A regional hospital runs its own catheter laboratory and pays for its own repairs. It needs a floor-mounted C-arm angiography system: a motor-driven C-arm that carries an X-ray tube and detector round the patient, a table whose top floats by hand, and monitors hung from the ceiling. Doctors follow a catheter from head to knee without moving the patient, and the anaesthetist needs the head end free. The beam must stay on the same point of the body as it turns.

Touching a person must stop the machine, and one failed part must not drop the detector or the patient. Everything is wiped with disinfectant. One technician should change wear parts in the room.

The imaging set is already chosen: tube 38 kg, collimator 18 kg, detector 14 kg with a 41 cm square field. The maker is a plate-fabrication and machining shop; no single mould, die or pattern may cost over €6,000.

| Target or limit | Value |
|---|---|
| Output | 80 systems a year |
| Table load, at any float position | 227 kg patient plus 100 kg in resuscitation |
| Length imaged, patient not moved | at least 1.3 m |
| Beam angles | ±90° round the patient, 40° toward head and feet |
| Speeds of these | 30°/s and 15°/s |
| Tabletop height | from 880 mm or lower to 1,030 mm or higher |
| Monitors | two, VESA 100, 1.3 m travel along the table |
| Room | 6.0 m long, ceiling steel at 2,710 mm |
| Total mass | 1,400 kg at most |
| Supply, without X-ray generator | 230 V, 2.5 kW |
| Floor conduit under the imaging point | 150 mm bore, straight for 1,200 mm |
| Accessory rails | 25 x 10 mm, EN ISO 19054 |
| Build cost, without imaging set | €75,000 |

The designer's answer:

**What has to be held up**

The worst table load is 327 kg, or 3.21 kN, centred 970 mm from the top's head end, with the top run fully toward the gantry. On the C-arm, the imaging set with its brackets, covers and detector lift comes to an estimated 155 kg, split between the C's two ends.

**Moving the C out of the table's way**

With the C in line with the table, the top would stop at the C's inside, 680 mm from the beam. Its head end rests 70 mm past the beam, so only 610 mm of float would remain. I put the C's plane 460 mm to one side on a cranked arm. The top then runs on to the arm's hub, 1,155 mm from the beam. That allows 1,050 mm of float with the stand in line, and swinging the stand 45° aside frees the last 300.

The three axes that aim the beam meet 1,070 mm above the floor, and the swivel stands directly below that point. A column turning on its own foot would be simpler, but would carry the beam off the patient.

The top rests at the foot end of its float. Any float beyond that would lengthen the installation.

**Three turning axes**

Swivel and propeller share one size of crossed roller bearing, 210 x 380 x 40 mm, rated 281 kN static. Even if the gantry's estimated 700 kg all stood 1.4 m from the pivot, the moment would be 9.6 kN m. On the 297 mm pitch circle that is 2 x 9.6 / 0.297 = 65 kN.

Reaching 10°/s in one second needs at most 700 x 1.4² x 0.175 = 240 N m at the swivel. A 400 W servo with 300:1 gearing and a 15:90 chain drive is rated 450 N m there. A geared slewing bearing would also do, but a laser-cut ring sprocket and a standard chain suit the cost aim and the hospital's repairs.

The offset C loads the propeller axis: about 120 kg at 460 mm gives 540 N m. A 1 kW servo gives 3.2 N m x 480 x 0.6 = 920 N m through a 100:1 worm and 20:96 gears, and is rated 850. At 30°/s it turns at 2,400 rpm.

For the orbit, the C's own 50 kg has its centre 465 mm from the axis and needs 230 N m; the detector's travel along the beam adds up to 785 x 0.15 = 120 N m. The 400 W drive is rated 900 N m, which puts 900 / 0.777 = 1.2 kN in a belt good for 3.5 kN. An open toothed belt clamped to the C's back replaces a curved rack, which would be a special part.

**Steel for the stand, aluminium for arm and C**

Base, column and pedestal are welded from flame- and laser-cut S235 plate, the maker's own trade. Their bearing and rail seats are milled after welding.

The arm must be cranked, stiff and hollow for the cables. A welded box would need many joints round the bend, so it is sand cast in A356 with 12 mm walls, which takes one pattern and one core box. Aluminium here also helps the mass limit.

The C is a 6061 extrusion, 180 x 100 mm, rolled and then milled in its roller channels. Even with a lever of twice its radius, the detector end bends it with 80 x 9.81 x 1.46 = 1,150 N m, under 10 MPa. Stiffness and true running therefore set the section, not strength. Eight eccentric followers and four shimmed side rollers run on hard steel strips.

**Holding the detector when a belt breaks**

The detector rides on two size 20 rails with 250 mm of travel. A 200 W servo drives a 16 x 5 ball screw through a 3:1 belt, rated 2,000 N against 785 N of weight. That weight turns the free screw with 785 x 0.005 / 2π = 0.62 N m. A second brake of 2 N m therefore sits on the screw itself and holds if the belt breaks. A ball nut that lost its balls would still let the detector fall, whatever the brakes do. A solid safety nut with 22 mm of thread therefore sits on the ball nut's end and takes the 785 N; at the end of travel the screw's thread runs 35 mm past the ball nut, and the safety nut with its neck needs 25.

A 100 W gearmotor turns the detector, rated 60 N m. The 30 kg that turn, 20 mm off centre, would need 6 N m.

**Cables that twist under the floor**

High-voltage cables of 14 mm want a bend radius of 140 mm, and the foot is 102 mm high, so no loop fits inside it. A hose from the ceiling would cross the monitors' path. The cables instead hang free in the conduit: 1,041 mm of straight length takes ±95°, or 91° a metre. Torsion-grade cable takes 180°. At the arm's hub the propeller twists them by ±105° in only about 230 mm of straight run, or some 460° a metre, so a longer free run has to be worked out there. Column, arm and C also bend them at 70 mm and less, not 140; these bends must be widened, unless the cable's maker allows them.

**A top the beam can look through**

For the first 1,900 mm, the beam's way through the top is 22 mm foam between two 1.5 mm carbon sheets, under the formed ABS skin. Where the aluminium frame begins, its end caps leave 272 mm free for the beam. Plywood fills the core elsewhere, because it is cheap.

At full overhang the load stands 2.12 m ahead of the lifting screw. With the top's own weight the moment is 3.21 x 2.12 + 0.78 x 1.03 = 7.6 kN m. The lift carriages are 134 mm apart in two rows, so each carries 28 kN; the saddle adds a little. Size 35 roller carriages hold 105 kN static. The floats' most loaded carriages carry about 13 kN against 27.8.

The jack lifts about 6 kN, is rated 10 kN at 25 mm/s, and has a safety nut. Permanent magnets hold both floats without power.

**Monitors that stay upright**

A fixed drop column would give no height adjustment. I hang the monitors on a 520 mm parallelogram boom with a gas spring, giving 330 mm of height. The trolley runs 1,500 mm in two extruded rails. A pin in curved slots stops the boom before the spring reaches its ends.

**Eighty sets of covers**

Injection moulds break the tooling limit. The 25 shells are vacuum formed in 3 mm flame-retardant ABS, which asks for 1.5 to 3° of draft, rounded edges and split lines. Cable guide and hose duct are sintered in nylon and need no tool.

**Touch and stop**

Tube and detector caps float on springs and press contact strips. The C's lower end passes less than 10 mm above the gantry's foot, so a switching mat lies there. Two stop buttons cut the drives, and every servo has a spring-applied brake.

**Building and mending it**

Floor plate, bearing and base go down first, then column, arm and carriage. The C is offered up before the near cheek closes the carriage. Tube end and detector end are built on the bench. The table and the ceiling track follow.

The rear panel uncovers the gantry's servo drives. The orbit belt and its pulley are changed through a window in the near cheek, and a jack screw tensions the chain.

**Check against the brief**

- Output: the processes suit 80 a year. The prices of moulds, dies and patterns are not costed, and have to be quoted against €6,000 each.
- Table load: carriages and jack hold it by calculation. Carbon top, saddle, welds and floor anchors are to be tested under proof load.
- Imaged length: met with 1.5 m, but only with the stand swung aside; in line it is 1.2 m at most. A tall patient is not covered head to toe. Over the frame only the middle 272 mm of the top is clear, so the legs must lie near it. With the detector lowest and the tabletop above 970 mm, the frame's end caps trim the sides of the field.
- Angles: the axes reach ±105°, and 45° and 50°. They clear the table with the top at rest, the second pair with the tabletop at 970 mm. With the top run in, and at combined angles, collisions are to be tested.
- Speeds: met by gearing, 30°/s at 2,400 rpm of the propeller's motor and 15°/s at 3,180 rpm of the orbit's; to be tested under load.
- Tabletop height: met, 790 to 1,150 mm.
- Monitors: met, 1,500 mm of travel, VESA 100 holes. Across the table they move only by the boom's swing.
- Room: met. With the monitors swung out to the foot end the length is 5.44 m, and the ceiling ties reach 2,708 mm.
- Mass: 1,225 kg estimated; to be weighed.
- Supply: all axes at rated output give 1.18 kW. At 60% efficiency, plus 0.18 kW for the controls and 0.2 kW for monitors, collimator and detector, that is 2.35 kW. The propeller's gears alone take that 40%, so losses in motors and drives come on top, and 2.5 kW isn't shown to be enough. They have to be worked out, and if the total then passes 2.5 kW, the controller must keep some axes from running together.
- Conduit: met; the trunk, 70 x 38 mm, hangs in the 150 mm bore and is to be tied 1,100 mm down, within the straight 1,200. The split rubber plug that ties it isn't in the model yet. It is to come in the box, and to be tightened from above with a long key before the cable entry goes in.
- Accessory rails: met in size, 25 x 10 mm; the loads of EN ISO 19054 are to be tested.
- Beam on one point: met by layout; the C's sag is to be tested.
- Head end: 1.08 m free as far as the hub with the top at rest, less as it floats forward. In line, a full float leaves 35 mm, so the stand must be swung aside sooner, but by no more than 45°, since a beam straight across the patient then takes 45° of orbit, all there is on one side; how soon is to be tried with an anaesthetist.
- Touch stop: missed in part. Tube cap, detector cap and foot stop the machine; the C, the arm, the carriage, the stand, the tube's housing, the detector's hood and the table have no contact strips. All but the C need them too, the table under its tray and apron; for the C, which runs through the carriage, and the tabletop, whose edges lie in the beam or carry the accessory rails, the drives stop on a sudden change in motor current, at a force to be tested. The strips' places on the curved covers have to be worked out, and so have the relay inputs for them, since the guard relay's three are taken.
- Single failures: missed. The detector holds if its lift belt breaks, and its screw and the jack have safety nuts, but nothing backs up the orbit belt, the propeller's gears or the table lift's one brake. The jack's screw needs its own brake, above 6,000 x 0.005 / 2π = 4.8 N m. The C and the arm need brakes that grip them directly, above 230 + 120 = 350 N m and, with the C tilted, √(540² + 350²) = 640 N m; all three brakes need torque to spare for a load already moving, and must close when it runs away from its motor, which on the C and the arm takes encoders beyond the belt and gears. Room and power for all this have to be worked out. The model has neither these brakes and encoders nor the missing contact strips and their relay inputs yet, and must not be released before all are in.
- Wiping and repair by one technician: to be tested, the ABS with the hospital's own disinfectants. The 38 kg X-ray tube is too heavy for one person to lift out, and needs a hoist or cradle, which the model lacks.
- Cost: not costed; parts and labour have to be priced against €75,000 before release. The chain drive, the shared bearing size, the formed covers and the plywood core serve it.

design.py (build123d, millimetres) builds the pieces and their assembly, and ends with product, the parts list, where each made piece names the folder of its shop programs. Its other words: bodies: what moves as one, the first standing still; joins: how the copies of a body hold; joints: a tree, each at 0 in the pose drawn; stops: copies that meet at the end of a range; loops: pins that close a linkage; couples: gears, screws, belts and cables; cables: drawn only; order: each copy with the way it comes from, and how far; show: about six seconds of the product at work; stands: false if it is held, hung or bolted down; mounted: what a wall, door or bench holds; slings: cloth or cord fast to two bodies; carries: the load of its use; yearly: how many are made in a year; spec: the ratings, loads, sizes and flows of such a product; drives: what moves each axis; tools: tool points with their payload. Part 1 of 8:

FILE: design.py
"""Floor-mounted angiography system: offset C-arm gantry, floating table and ceiling monitor suspension."""
import contextlib
import functools
import math
from collections import defaultdict, namedtuple

from build123d import *


def polar(radius, angle):
    return (radius * math.cos(math.radians(angle)), radius * math.sin(math.radians(angle)))


def orbit(radius, angle):
    """(x, z) about the isocentre; the angle rises from the middle of the C."""
    return polar(radius, 180 - angle)


def ring(diameter, count, start=0, centre=(0, 0)):
    spots = [polar(diameter / 2, start + k * 360 / count) for k in range(count)]
    return [(centre[0] + u, centre[1] + v) for u, v in spots]


def grid(us, vs):
    return [(u, v) for u in us for v in vs]


def about(centres, spots):
    return [(a + u, b + v) for a, b in centres for u, v in spots]


def pair(size):
    return (-size, size)


def span(middle, half):
    return (middle - half, middle + half)


def grown(size, by):
    return (size[0] - by, size[1] + by)


def row(middle, pitch, count):
    return [middle + (k - (count - 1) / 2) * pitch for k in range(count)]


# ---- Pose
ISO_Z = 1070  # isocentre above the floor
SWIVEL, PROPELLER, BOOM_SWING, BOOM_DROOP = 10, 17, -28, 20

# ---- Colours
WHITE, LILAC, SAGE, FRAME_GREY = "#f2f1ee paint", "#a9a5b2 paint", "#c3cfca paint", "#8b9096 paint"

# ---- Formed covers
WALL, DRAFT, SKIRT = 3, 3, 10  # the skirt runs past the rim and is trimmed off
LEAST_DRAFT, FORM_PLAY = 1.5, 0.1

# ---- Skin of the stand: x from the pivot, z from the floor
STAND_HALF, STAND_EDGE, STAND_BOTTOM = 173, 22, 20
STAND_BACK, STAND_FRONT, BEAM_TOP, KNEE_TOE, KNEE_TOP = -1615, -1376, 183, -1090, 472
FOOT_SEAM, FOOT_R, FOOT_BOTTOM, FOOT_TOP, FOOT_RAMP, FOOT_RAMP_R = -665, 295, 8, 102, -480, 800
TREAD_R = 245
MAT_T, MAT_LEAD = 1, (-225, -36)  # the switching mat under the tread
HEAD_R, HEAD_FRONT, HEAD_MOUTH_R, HEAD_CAP_DEPTH, HEAD_CAP_EDGE = 212, -1353, 150, 53, 48
LOBE_R, LOBE_Z = 66, 826
REAR_TOP, REAR_T, REAR_R, SEAM = 945, 2, 18, 1.5
REAR_HALF = STAND_HALF - WALL + REAR_T
REAR_SEAM = [(-1560, REAR_TOP), (-1560, 300), (-1455, STAND_BOTTOM)]
BASE_POSTS, COLUMN_POSTS = [(-760, 80), (-1300, 80)], [(-1520, 560), (-1520, 880)]
REAR_POSTS, REAR_LOW_POST = [(-1576, 818), (-1576, 361)], [(-1540, 80)]
HEAD_CAP_POSTS = grid(pair(80), [1130])

# ---- Skin of arm and C: from the isocentre, with the beam upright
ARM_BACK, HUB_FRONT, HUB_FRONT_R, HUB_MOUTH_R, HUB_CAP_R = -1350, -1155, 156, 131, 144
HUB_CAP_SCREWS = ring(276, 3, 90)
ARM_END, CRANK_FRONT, ARM_HALF, ARM_EDGE, ARM_DRAFT = -1027, -1165, 140, 30, 2
CRANK_OUTER_R, CRANK_INNER_R = 150, 60
C_Y, C_HALF, C_INNER, C_OUTER = 460, 90, 680, 780
CARRIAGE_MID, CARRIAGE_ARC, CARRIAGE_TIP, CARRIAGE_R, CARRIAGE_EDGE = 5, 18, 23.3, 684, 24
CARRIAGE_LOW = [(-1100, -143, 34), (-928, -143, 40), (-820, -246, 40)]
CARRIAGE_HIGH = [(-704, 368, 60), (-772, 352, 40), (-928, 143, 40), (-1100, 143, 34)]
C_GAP = 4  # between the C and what stands beside it
PASSAGE_R = C_OUTER + 7  # the limit flags on the C's back pass through the carriage's covers
TUBE_HALF_X, TUBE_HALF_Y, TUBE_BOTTOM, TUBE_SHOULDER, TUBE_EDGE = 285, 208, -838, -590, 24
NECK_HALF_X, NECK_HALF_Y, NECK_FOOT, NECK_TOP, TUBE_SLOPE_FOOT = 188, 160, -560, -490, -660
CAP_HALF_X, CAP_HALF_Y, CAP_TOP, WINDOW_X, WINDOW_Y = 200, 168, -415, 236, 200
DETECTOR_HALF, DETECTOR_TOP, BUMPER_HALF, BUMPER_TOP, BUMPER_BOTTOM = 251, 425, 265, 350, 297
DOME_R, DOME_BOTTOM, DOME_RIM, DOME_TOP_R, DOME_MOUTH_R = 228, 430, 462, 140, 88
HOOD_HALF, HOOD_FRONT, HOOD_BACK, HOOD_BOTTOM, HOOD_TOP, HOOD_FALL = 131, -124, 257, 530, 1138, 35
SHIELD_FACE, SHIELD_TOP, SHIELD_CHIN_R, VENT_Z, VENT_W, AIR_R = -138, 1115, 150, 654, 5, 85
VENTS = [(50, 66, a) for a in range(0, 360, 15)] + [(82, 108, a) for a in range(0, 181, 15)] + [(97, 105, a) for a in range(216, 325, 12)]  # from, to, angle
BACK_HALF, BACK_TOP, BACK_FACE = 162, 908, 358

# ---- Skin of the table
TOP_Z, TOP_T, TOP_HEAD, TOP_FOOT = 860, 30, -70, 2986
TOP_STEPS = [(TOP_HEAD, 110, 80), (215, 110, 60), (290, 205, 60), (1030, 205, 25), (1075, 303, 25), (TOP_FOOT, 303, 24)]
TRAY_X, TRAY_HALF, TRAY_Z, TRAY_LID_Z = (1245, 2022), 272, (670, 737.5), 738
APRON_X, APRON_HALF, APRON_CROWN, APRON_HEM, APRON_DIP = (1366, 2012), 243, 14, 216, 155
PLINTH_X, PLINTH_HALF, PLINTH_TOP, PLINTH_T, PLINTH_R = (1392, 1982), 206.5, 530, 1.5, 24
TABLE_PLATE_X, TABLE_PLATE_HALF, TABLE_PLATE_T = (580, 2315), 248, 12
DUCT_LID_X, TAIL_LID_X, DUCT_LID_Y, DUCT_LID_T = (584, 1388), (1986, 2311), (-128, 244), 4
CONSOLE_X, CONSOLE_Y, CONSOLE_Z = (1950, 2326), (-487, -337), (788, 841)
PAN_KNOB, JOYSTICKS, BUTTONS = (2020, -395), grid((2170, 2265), [-380]), grid(row(2220, 32, 4), [-445])

# ---- Skin of the suspension
CEILING_Z, TRACK_X, TRACK_Y, TRACK_GAUGE, TRACK_W, TRACK_H = 2700, (897, 3112), 365, 234, 80, 86
TROLLEY_X, TROLLEY_HALF, TROLLEY_Z, PIVOT_X = (2040, 2585), 245, (2528, 2610), 2375
TURRET_R, TURRET_Z = 98, (2467, 2527)
BOOM_PIN, BOOM_L, BOOM_OVER, BOOM_Z, BOOM_BROW = (-20, 2385), 520, 105, (-122, 52), 135  # the brow lies level over the hanger
MONITOR_W, MONITOR_H, MONITOR_T, BEZEL, MONITOR_X, MONITOR_Z = 420, 350, 60, 22, 230, 1658
DISPLAY_Z, DISPLAY_W, DISPLAY_H, DISPLAY_T, SCREEN_W, SCREEN_H = 2005, 304, 250, 63, 172, 128
HANDLE_Z, HANDLE_HALF, HANDLE_R, HANDLE_D = 1442, 218, 55, 22

# ---- Screws (ISO 4762 in class 12.9, ISO 7380 and ISO 10642 in 10.9) and their holes; all but those of covers and earth lugs are set with threadlocker
PITCH = {3: 0.5, 4: 0.7, 5: 0.8, 6: 1, 8: 1.25, 10: 1.5, 12: 1.75}
TAP_DRILL = {3: 2.5, 4: 3.3, 5: 4.2, 6: 5, 8: 6.8, 10: 8.5, 12: 10.2}
CLEAR = {3: 3.4, 4: 4.5, 5: 5.5, 6: 6.6, 8: 9, 10: 11, 12: 13.5}
COUNTERBORE = {4: 8, 5: 9.5, 6: 11, 8: 15, 10: 17.5, 12: 20}
CAP_HEAD = {3: (5.5, 2.5), 4: (7, 3), 5: (8.5, 4), 6: (10, 5), 8: (13, 6), 10: (16, 8), 12: (18, 10)}  # diameter, key
BUTTON_HEAD = {4: (7.6, 2.5), 5: (9.5, 3), 6: (10.5, 4), 8: (14, 5)}
SUNK_HEAD, SUNK_KEY = 2.24, {4: 2.5, 5: 3, 6: 4, 8: 5, 12: 8}
WASHERS = {"Cover washer": (6.4, 12, 1.6), "Washer M8": (8.4, 16, 1.6), "Large washer M5": (5.3, 15, 1), "Large washer M8": (8.4, 24, 2), "Safety washer M12": (13, 18, 1.5),
           "Rubber washer": (6.4, 24, 1.5), "Washer M10": (10.5, 20, 2), "Flag spacer": (5.3, 12, 24), "Sensor spacer": (3.2, 8, 6)}
POSTS = {3: (5.5, 6), 6: (10, 10)}  # flats, stud
DIAMOND_L, DIAMOND_PLAY = 16, 0.04  # the second dowel of each pair has a relieved head
PANEL_THREAD, PANEL_HOLE = 16, 16.5
BUFFER_D, BUFFER_H, BUFFER_SEAT = 20, 26, 12
HEAVY_BUFFER_D = 32  # for what is pushed by hand

Slew = namedtuple("Slew", "bore outside width pitch holes inner outer screw hole head sink")
BIG_RING = Slew(210, 380, 40, 297.3, 16, 240, 350, 12, 14, 20, 13)
SMALL_RING = Slew(80, 165, 22, 123, 10, 97, 148, 5, 5.5, 9.5, 5.4)
Guide = namedtuple("Guide", "rail_w rail_h rail_screw rail_deep height width length along across screw deep")
GUIDE_20 = Guide(20, 17.5, 6, 10, 30, 44, 77.5, 36, 32, 5, 6)
GUIDE_35 = Guide(34, 30, 8, 17, 55, 70, 124, 50, 50, 8, 12)  # on rollers
Worm = namedtuple("Worm", "centres width radius circle bolts shaft reach")
WORM_50, WORM_75 = Worm(50, 92, 60, 85, 4, 25, 90), Worm(75, 120, 80, 115, 8, 30, 112)
Servo = namedtuple("Servo", "square length")
SERVO_100, SERVO_200, SERVO_400, SERVO_750, SERVO_1000 = Servo(40, 120), Servo(60, 130), Servo(60, 155), Servo(80, 180), Servo(100, 200)
PLANET_L, KEY_W, KEY_UP = 60, 8, 3  # DIN 6885 key 8 x 7
ENCODER_D, ENCODER_H, ENCODER_SCREWS = 58, 14, grid(pair(36), [0])
SENSOR_L, SENSOR_W, SENSOR_H, SENSOR_SCREWS = 40, 26, 12, grid([33], pair(8))  # from its sensing face
DRIVE_SIZE, SUPPLY_SIZE, CONTACTOR_SIZE, RELAY_SIZE, TAB = (150, 40, 90), (124, 40, 110), (76, 45, 80), (90, 22.5, 90), 14
CONNECTOR_SIZE, CONNECTOR_SCREWS = (84, 110, 20), grid(pair(25), pair(65))
ELBOW_D, ELBOW_BORE, ELBOW_R, ELBOW_FLANGE, ELBOW_SOCKET, ELBOW_SCREWS = 78, 70, 62, 8, 25, grid(pair(22), pair(50))
SHIM_T, SHAFT_CAP_D, SHAFT_CAP_T, SPOT_FACE = 2, 38, 6, 3
LUG_W, LUG_T, LUG_L, LUG_TUBE = 8.5, 1.7, 20, 4.8
SKIM, SEAT_LAND = 1, 6  # seats of rails and bearings are milled so deep after welding, and so much wider
REGISTER, RELIEF, SLIP = 3, 2, 0.04  # a large bearing's outer ring lies so deep in its seat, its inner ring runs so far clear; a pilot's play
PILOT_FLANGE_D, PILOT_FLANGE_T, PILOT_L, WORM_PILOT_D = 268, 3, 5, 70
REGISTER_D = BIG_RING.outside + SLIP  # H7
MOTOR_FLANGE, PILOT_D, SUPPORT_D, PULLEY_HUB, JACK_D, TAB_T, THUMB_L, PANEL_NECK = 8, 50, 36, 15, 32, 4, 25, 18

# ---- Swivel and base
FLOOR_R, FLOOR_T, ANCHORS = 268, 20, ring(490, 12, 15)
SWIVEL_RING_Z = FLOOR_T - REGISTER
DECK_Z, DECK_T, DECK_R, DECK_TAIL, DECK_SLOT = SWIVEL_RING_Z + BIG_RING.width + PILOT_FLANGE_T - SKIM, 40, 235, -600, 44
DECK_BORE_R, DECK_MOUTH_R, LINER_T, LINER_H, LINER_X, LINER_PLAY = 100, 25, 3, 30, (-190, -70), 0.1
DECK_BOLTS = ring(BIG_RING.inner, BIG_RING.holes, 180)[2:-1]  # the cable slot takes the place of three, on the side that the gantry's weight presses down
ENTRY_Z, ENTRY_BORE, ENTRY_D, ENTRY_FLANGE_D, ENTRY_PLAY, ENTRY_SCREWS = SWIVEL_RING_Z - RELIEF, 140, 150, 190, 0.4, ring(172, 4, 45)
TRUNK_WINDOW, TRUNK_CLAMP = (38, 70), (-914, -95, 92)
TRUNK_DROP = 1100  # the trunk hangs free so far down the floor's conduit, and is tied at its foot
TRUNK_X, TRUNK_Z, TRUNK_T, TRUNK_BEND = 40, 81, 30, 140  # the trunk's middle rises at x, and bends into the deck's slot at z
BEND_CENTRE = (TRUNK_X - TRUNK_BEND, TRUNK_Z - TRUNK_BEND)
TROUGH_END, TROUGH_FOOT, TROUGH_WALL, TRUNK_CLAMP_L, TRUNK_CLAMP_LEAN = -80, 4, 4, 20, 30
EAR_X, EAR_W, EAR_T, EAR_SINK, EAR_PLAY = 23, 20, 6, 12, 0.3  # the cable guide's ears lie in the deck, between its bolts
EAR_Z, EAR_SCREWS = DECK_Z + DECK_T - EAR_SINK, grid([EAR_X], pair(112))
TRUNK_CLAMP_SCREWS = about([TRUNK_CLAMP[:2]], grid([0], pair(14)))
FOOT_SCREWS, DECK_CLAMPS = ring(400, 4, 45), grid([-300], pair(100)) + [(200, 0)]
CHAIN_PITCH, CHAIN_ROLLER, CHAIN_LINKS, CHAIN_Z, RING_TEETH, SPROCKET_TEETH = 15.875, 10.16, 156, 31, 90, 15  # ISO 606 10B-1
TOOTH_RISE = 3  # over the pitch circle, within ISO 606's tip diameters
CHAIN_FREE = CHAIN_LINKS - (RING_TEETH + SPROCKET_TEETH) / 2
SWIVEL_X = -CHAIN_PITCH / 4 * (CHAIN_FREE + math.sqrt(CHAIN_FREE ** 2 - 2 * ((RING_TEETH - SPROCKET_TEETH) / math.pi) ** 2))
RING_T, RING_SPACER, RING_SCREWS, SPROCKET_T, SPROCKET_L = 8, 7, ring(410, 8, -SWIVEL), 9, 30
SWIVEL_RANGE, SWIVEL_SENSOR_R, CHAIN_TAKE_UP = 95, 214, 8
SWIVEL_SENSORS = pair(SWIVEL_RANGE + 2)
BASE_HALF, BASE_T, BASE_BACK, BASE_Z = 150, 15, -1595, (25, 135)
BASE_INSIDE = BASE_HALF - BASE_T
DRIVE_PLATE_X, DRIVE_PLATE_Y, DRIVE_PLATE_T, BASE_TOP_FRONT, BASE_BOTTOM_FRONT = (-890, -726), (-68, 114), 10, -690, -930
DRIVE_SHELF_X, DRIVE_PLATE_SCREWS, TENSION_LUG_SIZE = (-926, BASE_TOP_FRONT), grid((-866, -746), (-52, 96)), (15, 40, 30)
TENSION_SCREW = (25, DECK_Z + DRIVE_PLATE_T / 2)
COLUMN_Z, COLUMN_FOOT_T, COLUMN_TOE, COLUMN_T, COLUMN_TOP = BASE_Z[1] + BASE_T, 20, -1160, 10, 1180
COLUMN_BOLTS, COLUMN_DOWELS = grid((-1565, -1505, -1390, -1290, -1190), pair(90)), [(-1340, -90), (-1240, 90)]
RISER_X, RISER_HALF = (BASE_BACK - 1, -1490), 62  # the cables' way up into the column

# ---- Propeller
ARM_FLANGE, ARM_FLANGE_T, ARM_SPIGOT_R, ARM_BORE_R, ARM_WALL, ARM_END_T = -1368, 32, 145, 95, 12, 24
GEAR_MODULE, GEAR_TEETH, PINION_TEETH, GEAR_T, PINION_T, BACKLASH = 4, 96, 20, 24, 26, 0.05
PROPELLER_RING_X = ARM_FLANGE - GEAR_T - PILOT_FLANGE_T - BIG_RING.width
FACE_T, FACE_R, FACE_BORE_R = 25, 198, 157
FACE_FRONT = PROPELLER_RING_X + REGISTER
FACE_BACK = FACE_FRONT - FACE_T
PINION_Z = ISO_Z - GEAR_MODULE * (GEAR_TEETH + PINION_TEETH) / 2
FLAG_ANGLE = -360 / BIG_RING.holes
ARM_BOLTS = ring(BIG_RING.inner, BIG_RING.holes, FLAG_ANGLE)  # the first hole holds the limit flag
ARM_DOWELS = ring(BIG_RING.inner, 2, -FLAG_ANGLE / 2)
PROPELLER_RANGE, PROPELLER_SENSOR_R = 105, 128.5
TIE_Z = (1100, 1160)
DRIVES, SUPPLY, CONTACTOR, COLUMN_BOARD, COLUMN_RELAYS = grid(row(0, 46, 5), [425]), (42, 258), (98, 262), (-56, 262), grid((-42, -70), [635])
BOARD_L, BOARD_W, BOARD_T, BOARD_STANDOFF = 90, 130, 1.6, 10
BOARD_SCREWS = grid(pair(BOARD_L / 2 - 5), pair(BOARD_W / 2 - 5))
BOARD_INPUTS, BOARD_PORTS = grid([34], row(0, 13.5, 8)), dict(zip(("bus", "drives", "stop", "supply"), grid([-35], (-38, -5, 23, 44))))
BOARD_PORTS.update(knob=(-20, 2), brakes=(-9, 2))
ARM_ELBOW, ARM_PAD_Y, ARM_PAD_D, ARM_ELBOW_TURN = (-1205, 0), C_Y + ARM_HALF + 8, 140, 50

# ---- Orbit
CHEEK_INSIDE, CHEEK_T = C_HALF + C_GAP, 18
FRAME_WALL, FRAME_HALF, FRAME_WINDOW = 30, 125, (80, 57)
FRAME_HORNS = [(-918, -125, 40), (-842, -195, 8), (-822, -173, 8), (-906, -95, 40)], [(-904, 95, 40), (-773, 268, 8), (-797, 286, 8), (-920, 125, 40)]
FRAME_BOLTS, FRAME_DOWELS = grid(row(C_Y, 60, 3), pair(79)), [(C_Y - 30, -79), (C_Y + 30, 79)]
CHEEK_SCREWS = grid((-1005, -940), pair(110)) + [(-870, 165), (-798, 260), (-848, -169)]
CHEEK_POSTS = [(-995, 0), (-742, 312), (-800, -140)]
CHANNEL_R, CHANNEL_DEPTH, WEB_T, HOLLOW_R, STRIP_T, RACE_W = (700, 760), 26, 8, (690, 766), 2, 22
TRACK_R, STRIP_ARC = sum(CHANNEL_R) / 2, 89.9  # the end brackets shut the strips in
RACE_LIP, RACE_PLAY = (1, 1.8), 0.1  # height and width of the lip that keeps each race in its seat
ROLLER_D, ROLLER_Z, ROLLER_COLLAR, ROLLER_PLAY = 35, (5, 23), 20, 0.03
ROLLERS = [orbit(CHANNEL_R[0] + STRIP_T + ROLLER_D / 2 + ROLLER_PLAY, a) for a in (-6, 19.3)]
ROLLERS += [orbit(CHANNEL_R[1] - STRIP_T - ROLLER_D / 2 - ROLLER_PLAY, a) for a in (-9.3, 16)]
SIDE_ANGLES, SIDE_D, SIDE_W, SIDE_SHIM_T = (-13.5, 23.5), 26, 12, 1
SIDE_BLOCK, SIDE_SCREWS = ((-22, 0), pair(25), (SIDE_SHIM_T, 24)), grid([-11], pair(16))
SIDE_AXIS = C_GAP + CHANNEL_DEPTH - STRIP_T - SIDE_D / 2 - ROLLER_PLAY
ORBIT_RANGE, ORBIT_BUFFERS, ORBIT_SENSORS, FLAG_Y = (-45, 50), (-67, 72), (-14, 21.5), C_Y - C_HALF + 8
ORBIT_FLAGS = grown((ORBIT_SENSORS[0] - ORBIT_RANGE[1], ORBIT_SENSORS[1] - ORBIT_RANGE[0]), 0.3)
SIDE_TRACK_SCREWS = [orbit(r, a) for r, a in grid(span(TRACK_R, 14), grown(ORBIT_BUFFERS, 3))]
BELT_Y, BELT_W, BELT_H, BELT_TOOTH, BELT_PITCH, BELT_ARC = C_Y - 21, 30, 6, 3.4, 8, 84  # HTD 8M; its teeth face the C
BELT_LAND, BELT_TEETH = C_OUTER - BELT_H + BELT_TOOTH, 284
BELT_STEP = math.degrees(BELT_PITCH / BELT_LAND)
CLAMP_ARC, CLAMP_L, CLAMP_BED, CLAMP_T, CLAMP_SQUEEZE, BELT_LEAVES = (BELT_TEETH / 2 - 3) * BELT_STEP, 56, 4, 6, 0.2, 70.5
PULLEY, PULLEY_R, PULLEY_TEETH, PULLEY_W, LOOP_TAKE_UP, ENCODER_WAY = (-915, 30), 30, 24, 38, 6, (-965, -74)
IDLER_R, IDLER_W, IDLER_BORE, IDLER_PIN_D, IDLER_GAP, IDLER_ANGLES = 50, 34, 25, 32, 2, (-2.6, 6.4)
IDLERS = [orbit(C_OUTER + IDLER_GAP + IDLER_R, a) for a in IDLER_ANGLES]  # they wrap the belt round 13 of the pulley's teeth
END_BOLTS, END_DOWELS = grid(span(C_Y, 79), (690, 770)), [(C_Y - 64, 770), (C_Y + 64, 690)]
DUCT_ANGLE, DUCT_END, DUCT_Y, DUCT_HALF, DUCT_WALL, DUCT_ELBOW = 14, -516, (C_Y - 56, C_Y + 134), 42, 4, (-580, 0)
INSERT_D, INSERT_L = 6, 10
DUCT_FOOT, DUCT_SCREWS, DUCT_HOLES, DUCT_HOLE_D = -668, grid(span(C_Y, 38), pair(54)), grid(span(C_Y, 26), [0]), 50

# ---- Tube end
BRACKET_T, BRACKET_FLOOR, BRACKET_Z, BRACKET_WAY, LID_T = 60, 14, (676, 784), 25, 2
FOCUS_Z, TUBE_D, TUBE_L, PORT_Z, HORN_X, HORN_Y = -730, 170, 484, -635, 170, 140
PORT_APERTURE = 30  # the beam fills the detector
TUBE_BRACKET_Z, TUBE_BRACKET_TIP = (PORT_Z - 108, PORT_Z), 95
TUBE_PLATE_T, TUBE_PLATE_BOLTS, TUBE_SCREWS = 20, grid((15, 45), (115, 165)), ring(100, 6)
TUBE_POSTS = grid(pair(50), [FOCUS_Z])
COLLIMATOR_Z, COLLIMATOR_SCREWS, METER_SCREWS = (PORT_Z + TUBE_PLATE_T, -438), grid(pair(102), pair(98)), grid(pair(92), pair(92))
METER_SIZE, METER_Z, COLLIMATOR_HALF = (200, 200, 12), -452, (169, 137)
WINDOW_T, WINDOW_LAP, CAP_SEAM = 1, 10, 3
TUBE_LID_SCREWS = [(C_Y, -771), (C_Y, -689), (215, -730), (215, -648)]
LIFT_LID_SCREWS = grid(span(C_Y, 45), (689, 771))
TRIM_SIZE, TRIM_WEIGHT, TRIM_SCREWS = (180, 50, 20), (0, -112), grid(pair(60), [0])

# ---- Detector end
LIFT_RANGE = (-150, 100)  # focus to detector 900 to 1,150
YOKE_Y, YOKE_HALF, YOKE_Z, YOKE_BOLTS = (260, 275), 145, (560, 895), grid((15, 45), (650, 820))
BACK_POSTS = grid(pair(122), (585, 800))
SLIDE_Y, SLIDE_HALF, SLIDE_TOP, SLIDE_T, SHELF_FRONT, RIB_T = (219, 231), 120, 1096, 12, -112, 6
LIFT_RAIL_Y = SLIDE_Y[1] - SKIM
LIFT_RAIL_X, LIFT_CARRIAGES, LIFT_RAIL_L, LIFT_RAIL_Z, LIFT_RAIL_HOLES = 85, (700, 860), 486, 805, row(0, 60, 8)
RIB_X, HOOD_POSTS = 108, [(-50, 600), (160, 600), (60, 930)]
BRIDGE_Z, BRIDGE_FRONT = 985, -75
SHIELD_POSTS, SHIELD_TOP_POST = ring(148, 2, 0, (0, VENT_Z - 10)), [(0, BRIDGE_Z + SLIDE_T / 2)]
SCREW_Y, SCREW_LEAD, SCREW_THREAD, NUT_Z, NUT_BLOCK_T = 178, 5, (635, 980), 755, 30
NUT_SCREWS, NUT_BLOCK_SCREWS = about([(0, SCREW_Y)], [polar(19, a) for a in (0, 45, 135, 180)]), grid(pair(13), [NUT_Z + NUT_BLOCK_T / 2])
LIFT_MOTOR, LIFT_SHAFT_D, LIFT_BELT_Z, LIFT_PULLEYS = (0, SCREW_Y - 88), 11, 1023, (20, 60)  # HTD 3M, 300 long
MOTOR_SCREWS, SUPPORT_SCREWS, LIFT_TAKE_UP, SHAFT_FLAT = ring(70, 4, 45), ring(44, 4, 45), 4, 1
SCREW_TOP, SCREW_BRAKE_RISE, SCREW_BRAKE_D, SCREW_BRAKE_H, SCREW_BRAKE_FLANGE, SCREW_BRAKE_POSTS = 1068, 50, 60, 40, 6, grid(pair(44), [0])
BRAKE_HUB_D, BRAKE_HUB_L, BRAKE_DISC_R, BRAKE_DISC_Z = 20, 22, 24, (8, 12)
NUT_TRAVEL = (NUT_Z - LIFT_RANGE[1], NUT_Z + NUT_BLOCK_T - LIFT_RANGE[0])  # what the nut block sweeps of the slide
LIFT_SENSORS = grid([-28.5], grown(NUT_TRAVEL, -2))  # they see the nut block
LIFT_BUFFERS, LIFT_BUFFER_H, LIFT_BUFFER_GIVE = grid([0], grown(NUT_TRAVEL, BUFFER_D / 2)), 18, 3  # the slot's ends stop the nut block behind them
LIFT_SLOT_X, CABLE_SLOT_W = (-29, 62), 40
BELLOWS_HALF, BELLOWS_Y, BELLOWS_FOLDS, CLOTH_T, BELLOWS_FLANGE_T = 73, (232, 248), 12, 0.3, 1  # two bellows between the rails shut the slot
LOWER_BELLOWS, UPPER_BELLOWS = (659, HOOD_BOTTOM), (901, SLIDE_TOP)  # their folds, from the yoke to the slide's end
BELLOWS_TAB_HALF, BELLOWS_TAB_L, BELLOWS_SCREW_X = 50, 22, pair(40)
BELLOWS_YOKE_Z, BELLOWS_END_SCREWS = grown((LOWER_BELLOWS[0], UPPER_BELLOWS[0]), -15), grid(BELLOWS_SCREW_X, [sum(SLIDE_Y) / 2])
LIFT_WAY, SENSOR_BOX, SENSOR_BOX_SIZE = (42, 730), (-56, 795), (70, 36, 36)
TURN_RANGE, TURN_FLAG, TURN_SENSOR_R = 90, -72, 56
TURN_MODULE, TURN_TEETH, TURN_GEAR_Z, TURN_BOSS_D, TURN_BORE = 2, 90, (485, 500), 112, 66
TURN_MOTOR, TURN_SHAFT_D, TURN_PINION_T, TURN_PINION_HUB = (0, TURN_MODULE * (TURN_TEETH + PINION_TEETH) / 2), 14, 17, 14
TURN_KEY = (5, 2)  # DIN 6885 key 5 x 5: its width, and how far it stands out
TURN_FLANGE_D, TURN_FLANGE_T, TURN_FLANGE_SCREWS, TURN_HUB_D, TURN_HUB_SCREWS = 148, 10, ring(130, 6), 110, ring(88, 6)
PANEL_HALF, PANEL_Z, DETECTOR_PLATE_T, DETECTOR_PLATE_HALF, GRID_T = 235, (320, 390), 12, 155, 2
PANEL_SCREWS, DETECTOR_POSTS, GRID_SCREWS = grid(pair(222), pair(135)), grid(pair(135), pair(135)), grid(pair(150), pair(220))
FAN_PLATE_T, FAN_PLATE_SCREWS = 10, grid([BRIDGE_FRONT + 5], span(VENT_Z, 35))
DOME_SCREWS, FAN_SCREWS = grid(pair(65), pair(85)), grid(pair(35.75), pair(35.75))

# ---- Collision guards: each cap floats on four springs, gives 12 along the beam and 10 across it, and presses a contact strip whichever way it goes
Guard = namedtuple("Guard", "half_x half_y level face up strip_x mount_y")
TUBE_GUARD, DETECTOR_GUARD = Guard(*COLLIMATOR_HALF, -454, COLLIMATOR_Z[1], 1, 145, 95), Guard(PANEL_HALF, PANEL_HALF, 333, PANEL_Z[0], -1, 215, 180)
CONTACT_SIZE, SIDE_STRIP_SIZE, MOUNT_D, MOUNT_L, MOUNT_STUD, MOUNT_THREAD = (20, 220, 20), (20, 120, 25), 14, 26, 8, 9

# ---- Table
TABLE_RANGE, CROSS_RANGE, LONG_RANGE = (-70, 290), pair(150), (-1350, 0)  # the top stands right back, and all of its float brings it into the beam
STAND_ASIDE = 45  # the last 300 of the long float need the stand swung so far off the table's line
TABLE_ANCHORS = grid((700, 1540, 1860, 2200), pair(165))
DUCT_LID_SCREWS, TAIL_LID_SCREWS = (grid(xs, (-105, 225)) for xs in ((610, 985, 1360), (2030, 2285)))
PEDESTAL_X, PEDESTAL_HALF, PEDESTAL_Z = (1410, 1964), 190, (TABLE_PLATE_T, TABLE_PLATE_T + 20)
PEDESTAL_BOLTS = grid((1435,), pair(100)) + grid((1620, 1780, 1940), pair(165))
PLINTH_POSTS = grid(pair(190), [sum(PEDESTAL_Z) / 2 + 2])
UPRIGHT_X, UPRIGHT_HALF, UPRIGHT_TOP, STRUT_T = (1500, 1520), 180, 625, 12
TABLE_RAIL_Y, TABLE_RAIL_L, TABLE_RAIL_Z, TABLE_RAIL_HOLES, TABLE_CARRIAGES = 110, 620, 355, row(-30, 40, 14), (178, 312)  # 29 kN on each carriage at full load and overhang
RAM_BACK, RAM_T, RAM_BOTTOM, RAM_STOP_Z = UPRIGHT_X[1] + GUIDE_35.height - 2 * SKIM, 25, 125, 225
RAM_X, STOP_SIZE, STOP_SCREWS = (RAM_BACK, RAM_BACK + RAM_T), (30, 60, 50), grid([0], pair(15))
UPRIGHT_CLAMPS, RAM_CLAMPS = grid(pair(60), (180, 565)), grid(pair(50), (200, 370))
UPRIGHT_STOPS = about([(0, RAM_STOP_Z)], grid([0], grown(TABLE_RANGE, STOP_SIZE[0])))
TABLE_SENSORS = about([(-STOP_SIZE[1] / 2 - 2, RAM_STOP_Z)], grid([0], grown(TABLE_RANGE, -3)))  # they see the ram's stop block
JACK, JACK_FOOT, JACK_SCREWS, JACK_TOP, JACK_SHELF_Z, JACK_NUT_SCREWS = (1670, 0), 12, grid(pair(45), (-100, 75)), 622, (302, 322), ring(65, 6)
TABLE_CONNECTOR, TABLE_DRIVE, TABLE_BOARD, TABLE_CONTACTOR, TABLE_RELAY = (1870, 75), (65, 300), (-35, 300), (65, 490), (-55, 480)
LIFT_DECK_X, LIFT_DECK_HALF, LIFT_DECK_Z = (1262, 2005), 255, (698, 718)
APRON_POSTS, TRAY_POSTS, TRAY_SOCKET, STOP_BUTTON = grid((1630, 1800), [635]), grid((1420, 1940), pair(220)), (1996, -246), (1715, 632)
CROSS_RAIL_X, CROSS_RAIL_L, CROSS_RAIL_HOLES, CROSS_CARRIAGES = (1490, 1810), 500, row(0, 60, 8), pair(58)
SADDLE_X, SADDLE_HALF, SADDLE_Z, SADDLE_WAY = (1085, 1850), 222, (746, 771), (1604, -27)
SADDLE_SINK, SADDLE_WAIST, SADDLE_WINDOW = 4, ((1210, 1400), 150), ((1160, 1420), 85)  # the seats in its top are milled so deep; x and half width
LONG_RAIL_Y, LONG_RAIL_L, LONG_RAIL_HOLES, LONG_CARRIAGES = 198, 1870, row(0, 120, 16), (1135, 1565)
CROSS_BUFFER_X, CROSS_BRAKES, LONG_BRAKE_X = (1712, 1756), grid([1640], row(0, 55, 3)), row(sum(LONG_CARRIAGES) / 2, 60, 3)
TRAY_LID_POSTS = grid((1295, 1985), pair(140))
BRAKE_D, BRAKE_SCREWS, BRAKE_WAY = 50, grid([0], pair(15)), (1535, 25)
LAMINATE_T, CORE_INSET, FOAM_END = 1.5, 18, 1000  # the beam passes through foam; the core is wood only over the top beams and at the foot end
TONGUE_END, TONGUE_HALF = 1830, 150  # the foam runs on between the top beams
FRAME_X, FRAME_Y, FRAME_Z, FRAME_END_T, LEDGE_T = (1092, 2968), (225, 297), (755, 832), 10, 12
LEDGE_Y, LEDGE_Z, BEAM_CAP_Y = LONG_RAIL_Y - 18, SADDLE_Z[1] - SADDLE_SINK + GUIDE_20.height, 136
BAR_Y, BAR_Z = 168, LEDGE_Z + LEDGE_T / 2  # the brake bar stands on edge by the far ledge, out of the X-ray beam
SADDLE_RIB_X, SADDLE_RIB_CREST, SADDLE_RIB_H, SADDLE_RIB_T, SADDLE_RIB_WAY = (1132, 1608), (1240, 1550), (10, 55), 20, (1540, 790)
SADDLE_RIB_Y = BAR_Y - LEDGE_T / 2 - GUIDE_20.height  # their outer faces
READER_SIZE, READER_X, READER_GAP, READER_POST, READER_SCREWS = (60, 24, 12), 1460, 1, 25, grid(pair(22), [0])
SCALE_SIZE = (LONG_RANGE[1] - LONG_RANGE[0] + 80, 1.4, 10)
LONG_BUFFERS = grid([FRAME_X[0] + LONG_RANGE[1] + HEAVY_BUFFER_D / 2], pair(BEAM_CAP_Y + 8)) + grid([FRAME_X[1] + LONG_RANGE[0] - HEAVY_BUFFER_D / 2], pair(80))
FRAME_END_SCREWS, CORE_SCREWS = [(190, LEDGE_Z + LEDGE_T / 2), (216, LEDGE_Z + LEDGE_T / 2)], grid(row(0, 875, 3), [265])
SIDE_RAIL_L, SIDE_RAIL_SIZE, SIDE_RAIL_Z, SIDE_RAIL_GAP, SIDE_RAIL_HOLES = 1790, (10, 25), 800, 20, row(0, 420, 5)  # EN ISO 19054 rail
CONSOLE_CLAMPS, CLAMP_W, CLAMP_SCREWS, CONSOLE_BASE_T = (2030, 2250), 60, grid(pair(18), [-385]), 10
CONSOLE_POSTS, CONSOLE_SOCKET = grid(grown(CONSOLE_X, -24), [-410]), (2080, -455)  # the lead hangs clear of the tray at full cross float
CONSOLE_STOP = (-445, 22)  # on the console's end, from its base

# ---- Suspension
TRACK_SLOT, TRACK_BUFFERS, TIES, TIE_SIZE, TIE_SCREW_Y = (2628, 2666), pair(996), row(0, 590, 4), (60, 690, 8), 289
TRACK_END_T, TRACK_END_SCREWS = 6, [(TRACK_GAUGE + 18, CEILING_Z - TRACK_H + 7), *grid(span(TRACK_GAUGE + TRACK_W / 2, 22), [CEILING_Z - 6])]
HOSE_Y, HOSE_D, HOSE_SCREWS = 345, 28, grid(pair(23), [0])  # the hose comes down beside the far rail
GLIDE_SIZE, GLIDE_Z, GLIDE_PLAY, GLIDE_SCREWS = (60, 20, 4), 2680, 1, grid(pair(18), [0])
TROLLEY_SIDE = TRACK_GAUGE - GLIDE_SIZE[2] - GLIDE_PLAY
TROLLEY_PLATE_Z, TROLLEY_WHEELS, TROLLEY_POSTS = (2551, 2563), (2100, 2525), grid((2090, 2535), pair(160))
TROLLEY_RANGE = tuple(sum(TRACK_X) / 2 + stop - wheel for stop, wheel in zip(grown(TRACK_BUFFERS, -(HEAVY_BUFFER_D + ROLLER_D) / 2), TROLLEY_WHEELS))
WHEEL_Z = TRACK_SLOT[0] + ROLLER_D / 2 + ROLLER_PLAY
KNUCKLE_HALF, KNUCKLE_W, LINK_T, EYE_R, PIN_D, LINK_DROP, SPRING_DROP, END_PLAY, WASHER_GAP = 30, 40, 20, 14, 16, 92, 62, 0.1, 1.5
DISC_SPRING, DOWEL_SCREW_Y = (16.3, 31.5, 1.25), 20  # the disc is 2.15 high when free
SWING_HALF, SWING_STOP_R = 160, 89
SWING_STOPS = about([(PIVOT_X, 0)], [polar(SWING_STOP_R, a) for a in pair(SWING_HALF + 2 * math.degrees(math.asin(5 / SWING_STOP_R)))])
FORK_Z, FORK_SLOT, FORK_SCREWS, HANGER_Z, HANGER_SLOT = (-110, TURRET_Z[0] - BOOM_PIN[1]), -44, grid([0], pair(18)), (-190, 20), -120
BOOM_T, BOOM_BAR, PIN_FLAT, PIN_PLAY, BUSH = 6, 50, 6, 0.1, (PIN_D, 18, 15)  # a flat keys each pin to both bars
BOOM_HALF = KNUCKLE_HALF + WASHER_GAP + BOOM_T + 20 + WALL
BOOM_REACH, BOOM_FALL = polar(BOOM_L, BOOM_DROOP)
BOOM_RANGE = (-26, 12)
STOP_PIN_L, STOP_PLAY, STOP_LOBE_R, STOP_BLEND = 80, 0.5, 24, (130, 60)  # a pin in the fork meets the ends of a slot in each bar; the blend's x and radius
SPRING_OUT, SPRING_IN = 535, 485  # the gas spring keeps 5 of its stroke at each of the boom's stops
SPRING_L, SPRING_DROOP = math.hypot(BOOM_REACH, BOOM_FALL - SPRING_DROP), math.degrees(math.atan2(BOOM_FALL - SPRING_DROP, BOOM_REACH))
BOOM_POSTS, BOOM_NOTCHES = grid((110, 410), [0]), [((-62, 32), (30, 70)), ((BOOM_L - 40, BOOM_L + 120), (-130, -70))]
MAST_W, MAST_WALL, MAST_R, CROSSBAR_T, HANDLE_HUB, HANDLE_WALL = 35, 3, 5, 8, (90, 50, 40), 2
MAST_Z = (HANDLE_Z + HANDLE_HUB[2] / 2, BOOM_PIN[1] - BOOM_FALL + HANGER_Z[0])
VESA = grid(pair(50), pair(50))  # VESA 100
DISPLAY_KEYS, KEY_D, DISPLAY_POSTS, DISPLAY_MOUNT = grid(pair(114), row(0, 32, 4)), 14, grid(pair(126), [-98, 82]), grid(pair(28), (-82, -108))
DISPLAY_SCREWS, DISPLAY_BACK_T, DISPLAY_STANDOFF, DISPLAY_PORT, HOSE_CLIP, CLIP_BASE, CLIP_H = grid(pair(40), pair(40)), 10, 80, (-85, 20), (100, -15), 12, 30


# ======== Sketches and features that many pieces share

LOW, HIGH = (Align.CENTER, Align.CENTER, Align.MIN), (Align.CENTER, Align.CENTER, Align.MAX)
FACING = {"+Z": Rot(0, 0, 0), "-Z": Rot(180, 0, 0), "+X": Rot(0, 90, 0), "-X": Rot(0, -90, 0), "+Y": Rot(-90, 0, 0), "-Y": Rot(90, 0, 0)}
ALL = pair(4000)


def at(way, level, spots):
    """Places on the face at this level that looks this way; a spot gives the two other coordinates."""
    k = "XYZ".index(way[1])
    return [Pos(*spot[:k], level, *spot[k:]) * FACING[way] for spot in spots]


def both(axis, level, spots, middle=0):
    """The same places on two faces that look away from each other."""
    return at("-" + axis, middle - level, spots) + at("+" + axis, middle + level, spots)


def raised(places, height):
    return [place * Pos(0, 0, height) for place in places]


def flank(y):
    """The (x, z) sketch plane at y; it looks toward -y."""
    return Plane.XZ.offset(-y)


def outline(corners, inset=0):
    """The face within corners (u, v) or (u, v, radius), its sides moved in by inset."""
    points = [Vector(c[:2]) for c in corners]
    if sum(a.cross(b).Z for a, b in zip(points, points[1:] + points[:1])) < 0:
        return outline(corners[::-1], inset)
    turns = []
    for k, (point, corner) in enumerate(zip(points, corners)):
        come, go = (point - points[k - 1]).normalized(), (points[(k + 1) % len(points)] - point).normalized()
        half = math.atan2(come.cross(go).Z, come.dot(go)) / 2
        inward = Vector(0, 0, 1).cross(come + go).normalized()
        tip = point + inward * (inset / math.cos(half))
        radius = corner[2] - math.copysign(1, half) * inset if len(corner) > 2 and corner[2] else 0
        reach, sag = radius * abs(math.tan(half)), math.copysign(radius / math.cos(half) - radius, half)
        turns.append((tip - come * reach, tip + inward * sag, tip + go * reach) if radius > 0 else (tip,))
    edges = []
    for last, turn in zip(turns[-1:] + turns, turns):
        if (turn[0] - last[-1]).length > 1e-6:
            edges.append(Edge.make_line(last[-1], turn[0]))
        if len(turn) > 1:
            edges.append(Edge.make_three_point_arc(*turn))
    return Face(Wire(edges))


def oblong(us, vs, radius=0):
    return [(us[0], vs[0], radius), (us[1], vs[0], radius), (us[1], vs[1], radius), (us[0], vs[1], radius)]


def patch(us, vs, radius=0):
    return outline(oblong(us, vs, radius))


def mirrored(corners):
    """Half an outline, and its image across the u axis."""
    return [(c[0], -c[1], *c[2:]) for c in corners] + corners[::-1]


def wrap(wheels, by=0):
    """The face within a belt that runs anticlockwise round wheels (u, v, radius); a negative radius bears on its back."""
    runs = []
    for (*a, ra), (*b, rb) in zip(wheels, wheels[1:] + wheels[:1]):
        step = Vector(*b) - Vector(*a)
        out = math.degrees(math.atan2(step.Y, step.X) - math.acos((ra - rb) / step.length))
        runs.append((Vector(*a) + Vector(polar(ra + by, out)), Vector(*b) + Vector(polar(rb + by, out)), out))
    edges = []
    for (*centre, radius), come, go in zip(wheels, runs[-1:] + runs, runs):
        turn = (go[2] - come[2]) % 360 - (360 if radius < 0 else 0)
        edges.append(Edge.make_three_point_arc(come[1], Vector(*centre) + Vector(polar(radius + by, come[2] + turn / 2)), go[0]))
        edges.append(Edge.make_line(go[0], go[1]))
    return Face(Wire(edges))


def block(xs, ys, zs, mode=Mode.ADD):
    with Locations((xs[0], ys[0], zs[0])):
        Box(xs[1] - xs[0], ys[1] - ys[0], zs[1] - zs[0], align=Align.MIN, mode=mode)


def boss(places, diameter, height):
    with Locations(*places):
        Cylinder(diameter / 2, height, align=LOW)


def drill(places, diameter, depth):
    with Locations(*places):
        Cylinder(diameter / 2, depth, align=HIGH, mode=Mode.SUBTRACT)


def long_hole(width, travel):
    return patch(pair((width + travel) / 2), pair(width / 2), width / 2)


def slots(places, width, travel, depth):
    """Long holes along each place's x, in which a drive is shifted to tension its chain or belt."""
    for place in places:
        extrude(place * long_hole(width, travel), amount=-depth, mode=Mode.SUBTRACT)


def blind(places, diameter, depth):
    """Holes that end in the drill's point."""
    drill(places, diameter, depth)
    with Locations(*raised(places, -depth)):
        Cone(0, diameter / 2, 0.3 * diameter, align=HIGH, mode=Mode.SUBTRACT)


def tap(places, size, depth):
    """Blind threads, drilled three pitches deeper."""
    blind(places, TAP_DRILL[size], depth + 3 * PITCH[size])
    drill(places, size, depth)


def counterbore(places, size, sink, depth):
    drill(places, CLEAR[size], depth)
    drill(places, COUNTERBORE[size], sink)


def countersink(places, size, depth):
    drill(places, CLEAR[size], depth)
    with Locations(*places):
        Cone(0, SUNK_HEAD * size / 2, SUNK_HEAD * size / 2, align=HIGH, mode=Mode.SUBTRACT)


def turned(profile, mode=Mode.ADD):
    """Revolves corners (radius, z) about z."""
    revolve(Plane.XZ * outline(profile), Axis.Z, mode=mode)


def on_axis(z, way="+Z"):
    return at(way, z, [(0, 0)])


def drawn(plane, corners, depth, edge, wall=0, draft=DRAFT, roof=None, skirt=SKIRT):
    """A drafted body that rises from a plane to a rounded edge, less its wall. A roof shapes its top."""
    slope = math.radians(draft)
    start = plane.offset(-skirt)
    with BuildPart() as body:
        extrude(start * outline(corners, wall / math.cos(slope) - skirt * math.tan(slope)), amount=depth + skirt - wall, taper=draft)
        if roof:
            add(roof, mode=Mode.INTERSECT)
        top = [f for f in body.faces() if f.normal_at().dot(plane.z_dir) > 0.3]
        rims = [e for f in top for e in f.edges()]
        fillet([e for e in rims if sum(e.is_same(other) for other in rims) == 1], edge - wall)
    return body.part


def shell(form, xs=ALL, ys=ALL, zs=ALL):
    """The sheet that lies on a form, trimmed to a box."""
    add(form(0))
    add(form(WALL), mode=Mode.SUBTRACT)
    block(xs, ys, zs, Mode.INTERSECT)


def other_hand(piece, plane):
    with BuildPart() as image:
        mirror(piece, about=plane)
    return image.part


# ======== Skin of the gantry

@functools.cache
def stand_form(wall):
    back, toe, under = STAND_BACK - 60, FOOT_SEAM + 60, STAND_BOTTOM - 60
    side = [(back, under, 40), (toe, under, 40), (toe, BEAM_TOP, 40), (KNEE_TOE, BEAM_TOP, 40), (STAND_FRONT, KNEE_TOP, 40), (STAND_FRONT, ISO_Z, 40), (back, ISO_Z, 40)]
    lean = math.tan(math.radians(LEAST_DRAFT))
    ends = [(HEAD_FRONT - wall + SKIRT * lean, SKIRT), (HEAD_FRONT - wall - 250 * lean, -250), (back - 5 + wall, -250), (back - 20 + wall, SKIRT)]
    with BuildPart() as form:
        with BuildSketch(Plane.YZ.offset(back - 30)) as head:  # the head, and the lobe over the pinion
            with Locations((0, ISO_Z)):
                Circle(HEAD_R - wall)
            with Locations((0, LOBE_Z)):
                Circle(LOBE_R - wall)
            fillet(head.vertices().filter_by(lambda v: LOBE_Z + 1 < v.Y < ISO_Z - 1), 20 + wall)
        extrude(amount=400)
        extrude(outline(ends), amount=2 * ISO_Z, mode=Mode.INTERSECT)
        fillet(form.faces().sort_by(Axis.X)[-1].edges().filter_by(GeomType.LINE, reverse=True), 11 - wall)
        post = drawn(Plane.XZ, side, STAND_HALF, STAND_EDGE, wall)
        rim = form.part.shell()
        add(post)
        valley = [edge for edge in form.edges() if (edge @ 0.5).Y < 0 and max(skin.distance_to(edge @ 0.5) for skin in (rim, post.shell())) < 0.01]
        fillet(valley, 6 + wall)
    return form.part


def rear_cut():
    """What the rear panel takes of the stand's side."""
    (x0, z0), (x1, z1) = REAR_SEAM[1:]
    return outline([(STAND_BACK - 30, REAR_TOP, 0), (*REAR_SEAM[0], 3), (x0, z0), (x1 + (x1 - x0) / 10, z1 + (z1 - z0) / 10), (STAND_BACK - 30, z1 + (z1 - z0) / 10)], -SEAM)


@functools.cache
def make_stand_cover_near():
    with BuildPart() as cover:
        shell(stand_form, (STAND_BACK, FOOT_SEAM - SEAM), (-HEAD_R - 1, -0.3), (STAND_BOTTOM, 2 * ISO_Z))
        extrude(Plane.XZ * rear_cut(), amount=HEAD_R, mode=Mode.SUBTRACT)
        drill(at("+X", HEAD_FRONT + 1, [(0, ISO_Z)]), 2 * HEAD_MOUTH_R, 15)
        drill(at("-Y", -STAND_HALF, BASE_POSTS + COLUMN_POSTS), CLEAR[6], WALL)
    return cover.part


def make_stand_cover_far():
    return other_hand(make_stand_cover_near(), Plane.XZ)

def make_rear_panel():
    plan = oblong((STAND_BACK, 0), pair(REAR_HALF), REAR_R + REAR_T)
    with BuildPart() as panel:
        with BuildSketch(Plane.XY.offset(STAND_BOTTOM)):
            add(outline(plan))
            add(outline(plan, REAR_T), mode=Mode.SUBTRACT)
        extrude(amount=REAR_TOP - STAND_BOTTOM)
        side = outline([(STAND_BACK - 1, REAR_TOP), *REAR_SEAM, (STAND_BACK - 1, STAND_BOTTOM)])
        extrude(Plane.XZ * side, amount=HEAD_R, both=True, mode=Mode.INTERSECT)
        drill(both("Y", REAR_HALF, REAR_POSTS + REAR_LOW_POST), CLEAR[6], REAR_T)
    return panel.part


def head_cap_form(wall):
    lean = math.tan(math.radians(DRAFT))
    half = [(0, -SKIRT), (HEAD_R - wall + SKIRT * lean, -SKIRT), (HEAD_R - wall - (HEAD_CAP_DEPTH - wall) * lean, HEAD_CAP_DEPTH - wall, HEAD_CAP_EDGE - wall), (0, HEAD_CAP_DEPTH - wall)]
    with BuildPart() as form:
        turned(half)
    return form.part


def make_head_cap():
    with BuildPart() as cap:
        shell(head_cap_form, zs=(SEAM, HEAD_R))
        drill(at("+Z", HEAD_CAP_DEPTH, [(z - ISO_Z, y) for y, z in HEAD_CAP_POSTS]), CLEAR[6], WALL)
    return cap.part


@functools.cache
def foot_form(wall):
    heel, half = FOOT_SEAM - 70, STAND_HALF + 6
    flare = math.asin(FOOT_R / math.hypot(FOOT_SEAM, half)) - math.atan2(half, -FOOT_SEAM)  # the sides run tangent into the round end
    plan = mirrored([(heel, half - 70 * math.tan(flare), 40), (FOOT_R, half + (FOOT_R - FOOT_SEAM) * math.tan(flare), FOOT_R - 2)])
    rise = (BEAM_TOP - 5 - FOOT_TOP) / (FOOT_RAMP - FOOT_SEAM)
    side = [(400, -50), (400, FOOT_TOP), (FOOT_RAMP, FOOT_TOP, FOOT_RAMP_R), (FOOT_RAMP - 300, FOOT_TOP + 300 * rise), (FOOT_RAMP - 300, -50)]
    roof = Solid.extrude(flank(400) * outline(side, wall), (0, -800, 0))
    return drawn(Plane.XY.offset(FOOT_BOTTOM), plan, 250, STAND_EDGE, wall, roof=roof)


def make_foot_cover():
    with BuildPart() as cover:
        shell(foot_form, (FOOT_SEAM, 400), zs=(FOOT_BOTTOM, 400))
        drill(at("+Z", FOOT_TOP, FOOT_SCREWS), CLEAR[5], WALL)
        drill(at("+Z", FOOT_TOP, [MAT_LEAD]), CLEAR[8], WALL)
    return cover.part


def make_tread_disc():
    with BuildPart() as disc:
        Cylinder(TREAD_R, WALL, align=LOW)
        countersink(at("+Z", WALL, FOOT_SCREWS), 4, WALL)
    return disc.part


def make_hub_cap():
    with BuildPart() as cap:
        boss(on_axis(0, "+X"), 2 * HUB_CAP_R, WALL)
        drill(at("+X", WALL, HUB_CAP_SCREWS), CLEAR[4], WALL)
    return cap.part


@functools.cache
def arm_form(wall):
    """Hub and crank, running on past the arm's end; the mould parts at z = 0."""
    near, far = span(C_Y, ARM_HALF)
    back = ARM_BACK + 3
    plan = [(back, 0, 45), (CRANK_FRONT, 0, 45), (CRANK_FRONT, near, CRANK_INNER_R), (ARM_END + 80, near, 45), (ARM_END + 80, far, 45), (back, far, CRANK_OUTER_R)]
    hub = [(ARM_BACK + wall, 0), (ARM_BACK + wall, HEAD_R - 1.4 * wall, 5), (HUB_FRONT - wall, HUB_FRONT_R - 0.8 * wall, 14 - 0.8 * wall), (HUB_FRONT - wall, 0)]
    with BuildPart() as form:
        add(drawn(Plane.XY, plan, ARM_HALF, ARM_EDGE, wall, ARM_DRAFT, skirt=0))
        mirror(about=Plane.XY)
        revolve(outline(hub), Axis.X)
    return form.part


def carriage_corners():
    """The carriage from the side: it flares out of the arm and follows the inside of the C."""
    tip = CARRIAGE_R / math.cos(math.radians(CARRIAGE_TIP - CARRIAGE_ARC))
    throat = (*orbit(CARRIAGE_R / math.cos(math.radians(CARRIAGE_ARC)), CARRIAGE_MID), CARRIAGE_R)
    return [*CARRIAGE_LOW, (*orbit(tip, CARRIAGE_MID - CARRIAGE_TIP), 34), throat, (*orbit(tip, CARRIAGE_MID + CARRIAGE_TIP), 34), *CARRIAGE_HIGH]


@functools.cache
def carriage_form(wall):
    return drawn(flank(C_Y), carriage_corners(), ARM_HALF, CARRIAGE_EDGE, wall)


@functools.cache
def make_carriage_cover_near():
    with BuildPart() as cover:
        shell(carriage_form, (ARM_END + SEAM, 0), (0, C_Y - 0.3))
        drill(at("+Y", C_Y, [(0, 0)]), 2 * PASSAGE_R, C_HALF + C_GAP)  # the C runs through
        drill(at("-Y", C_Y - ARM_HALF, CHEEK_POSTS), CLEAR[6], WALL)
    return cover.part


def make_carriage_cover_far():
    return other_hand(make_carriage_cover_near(), flank(C_Y))
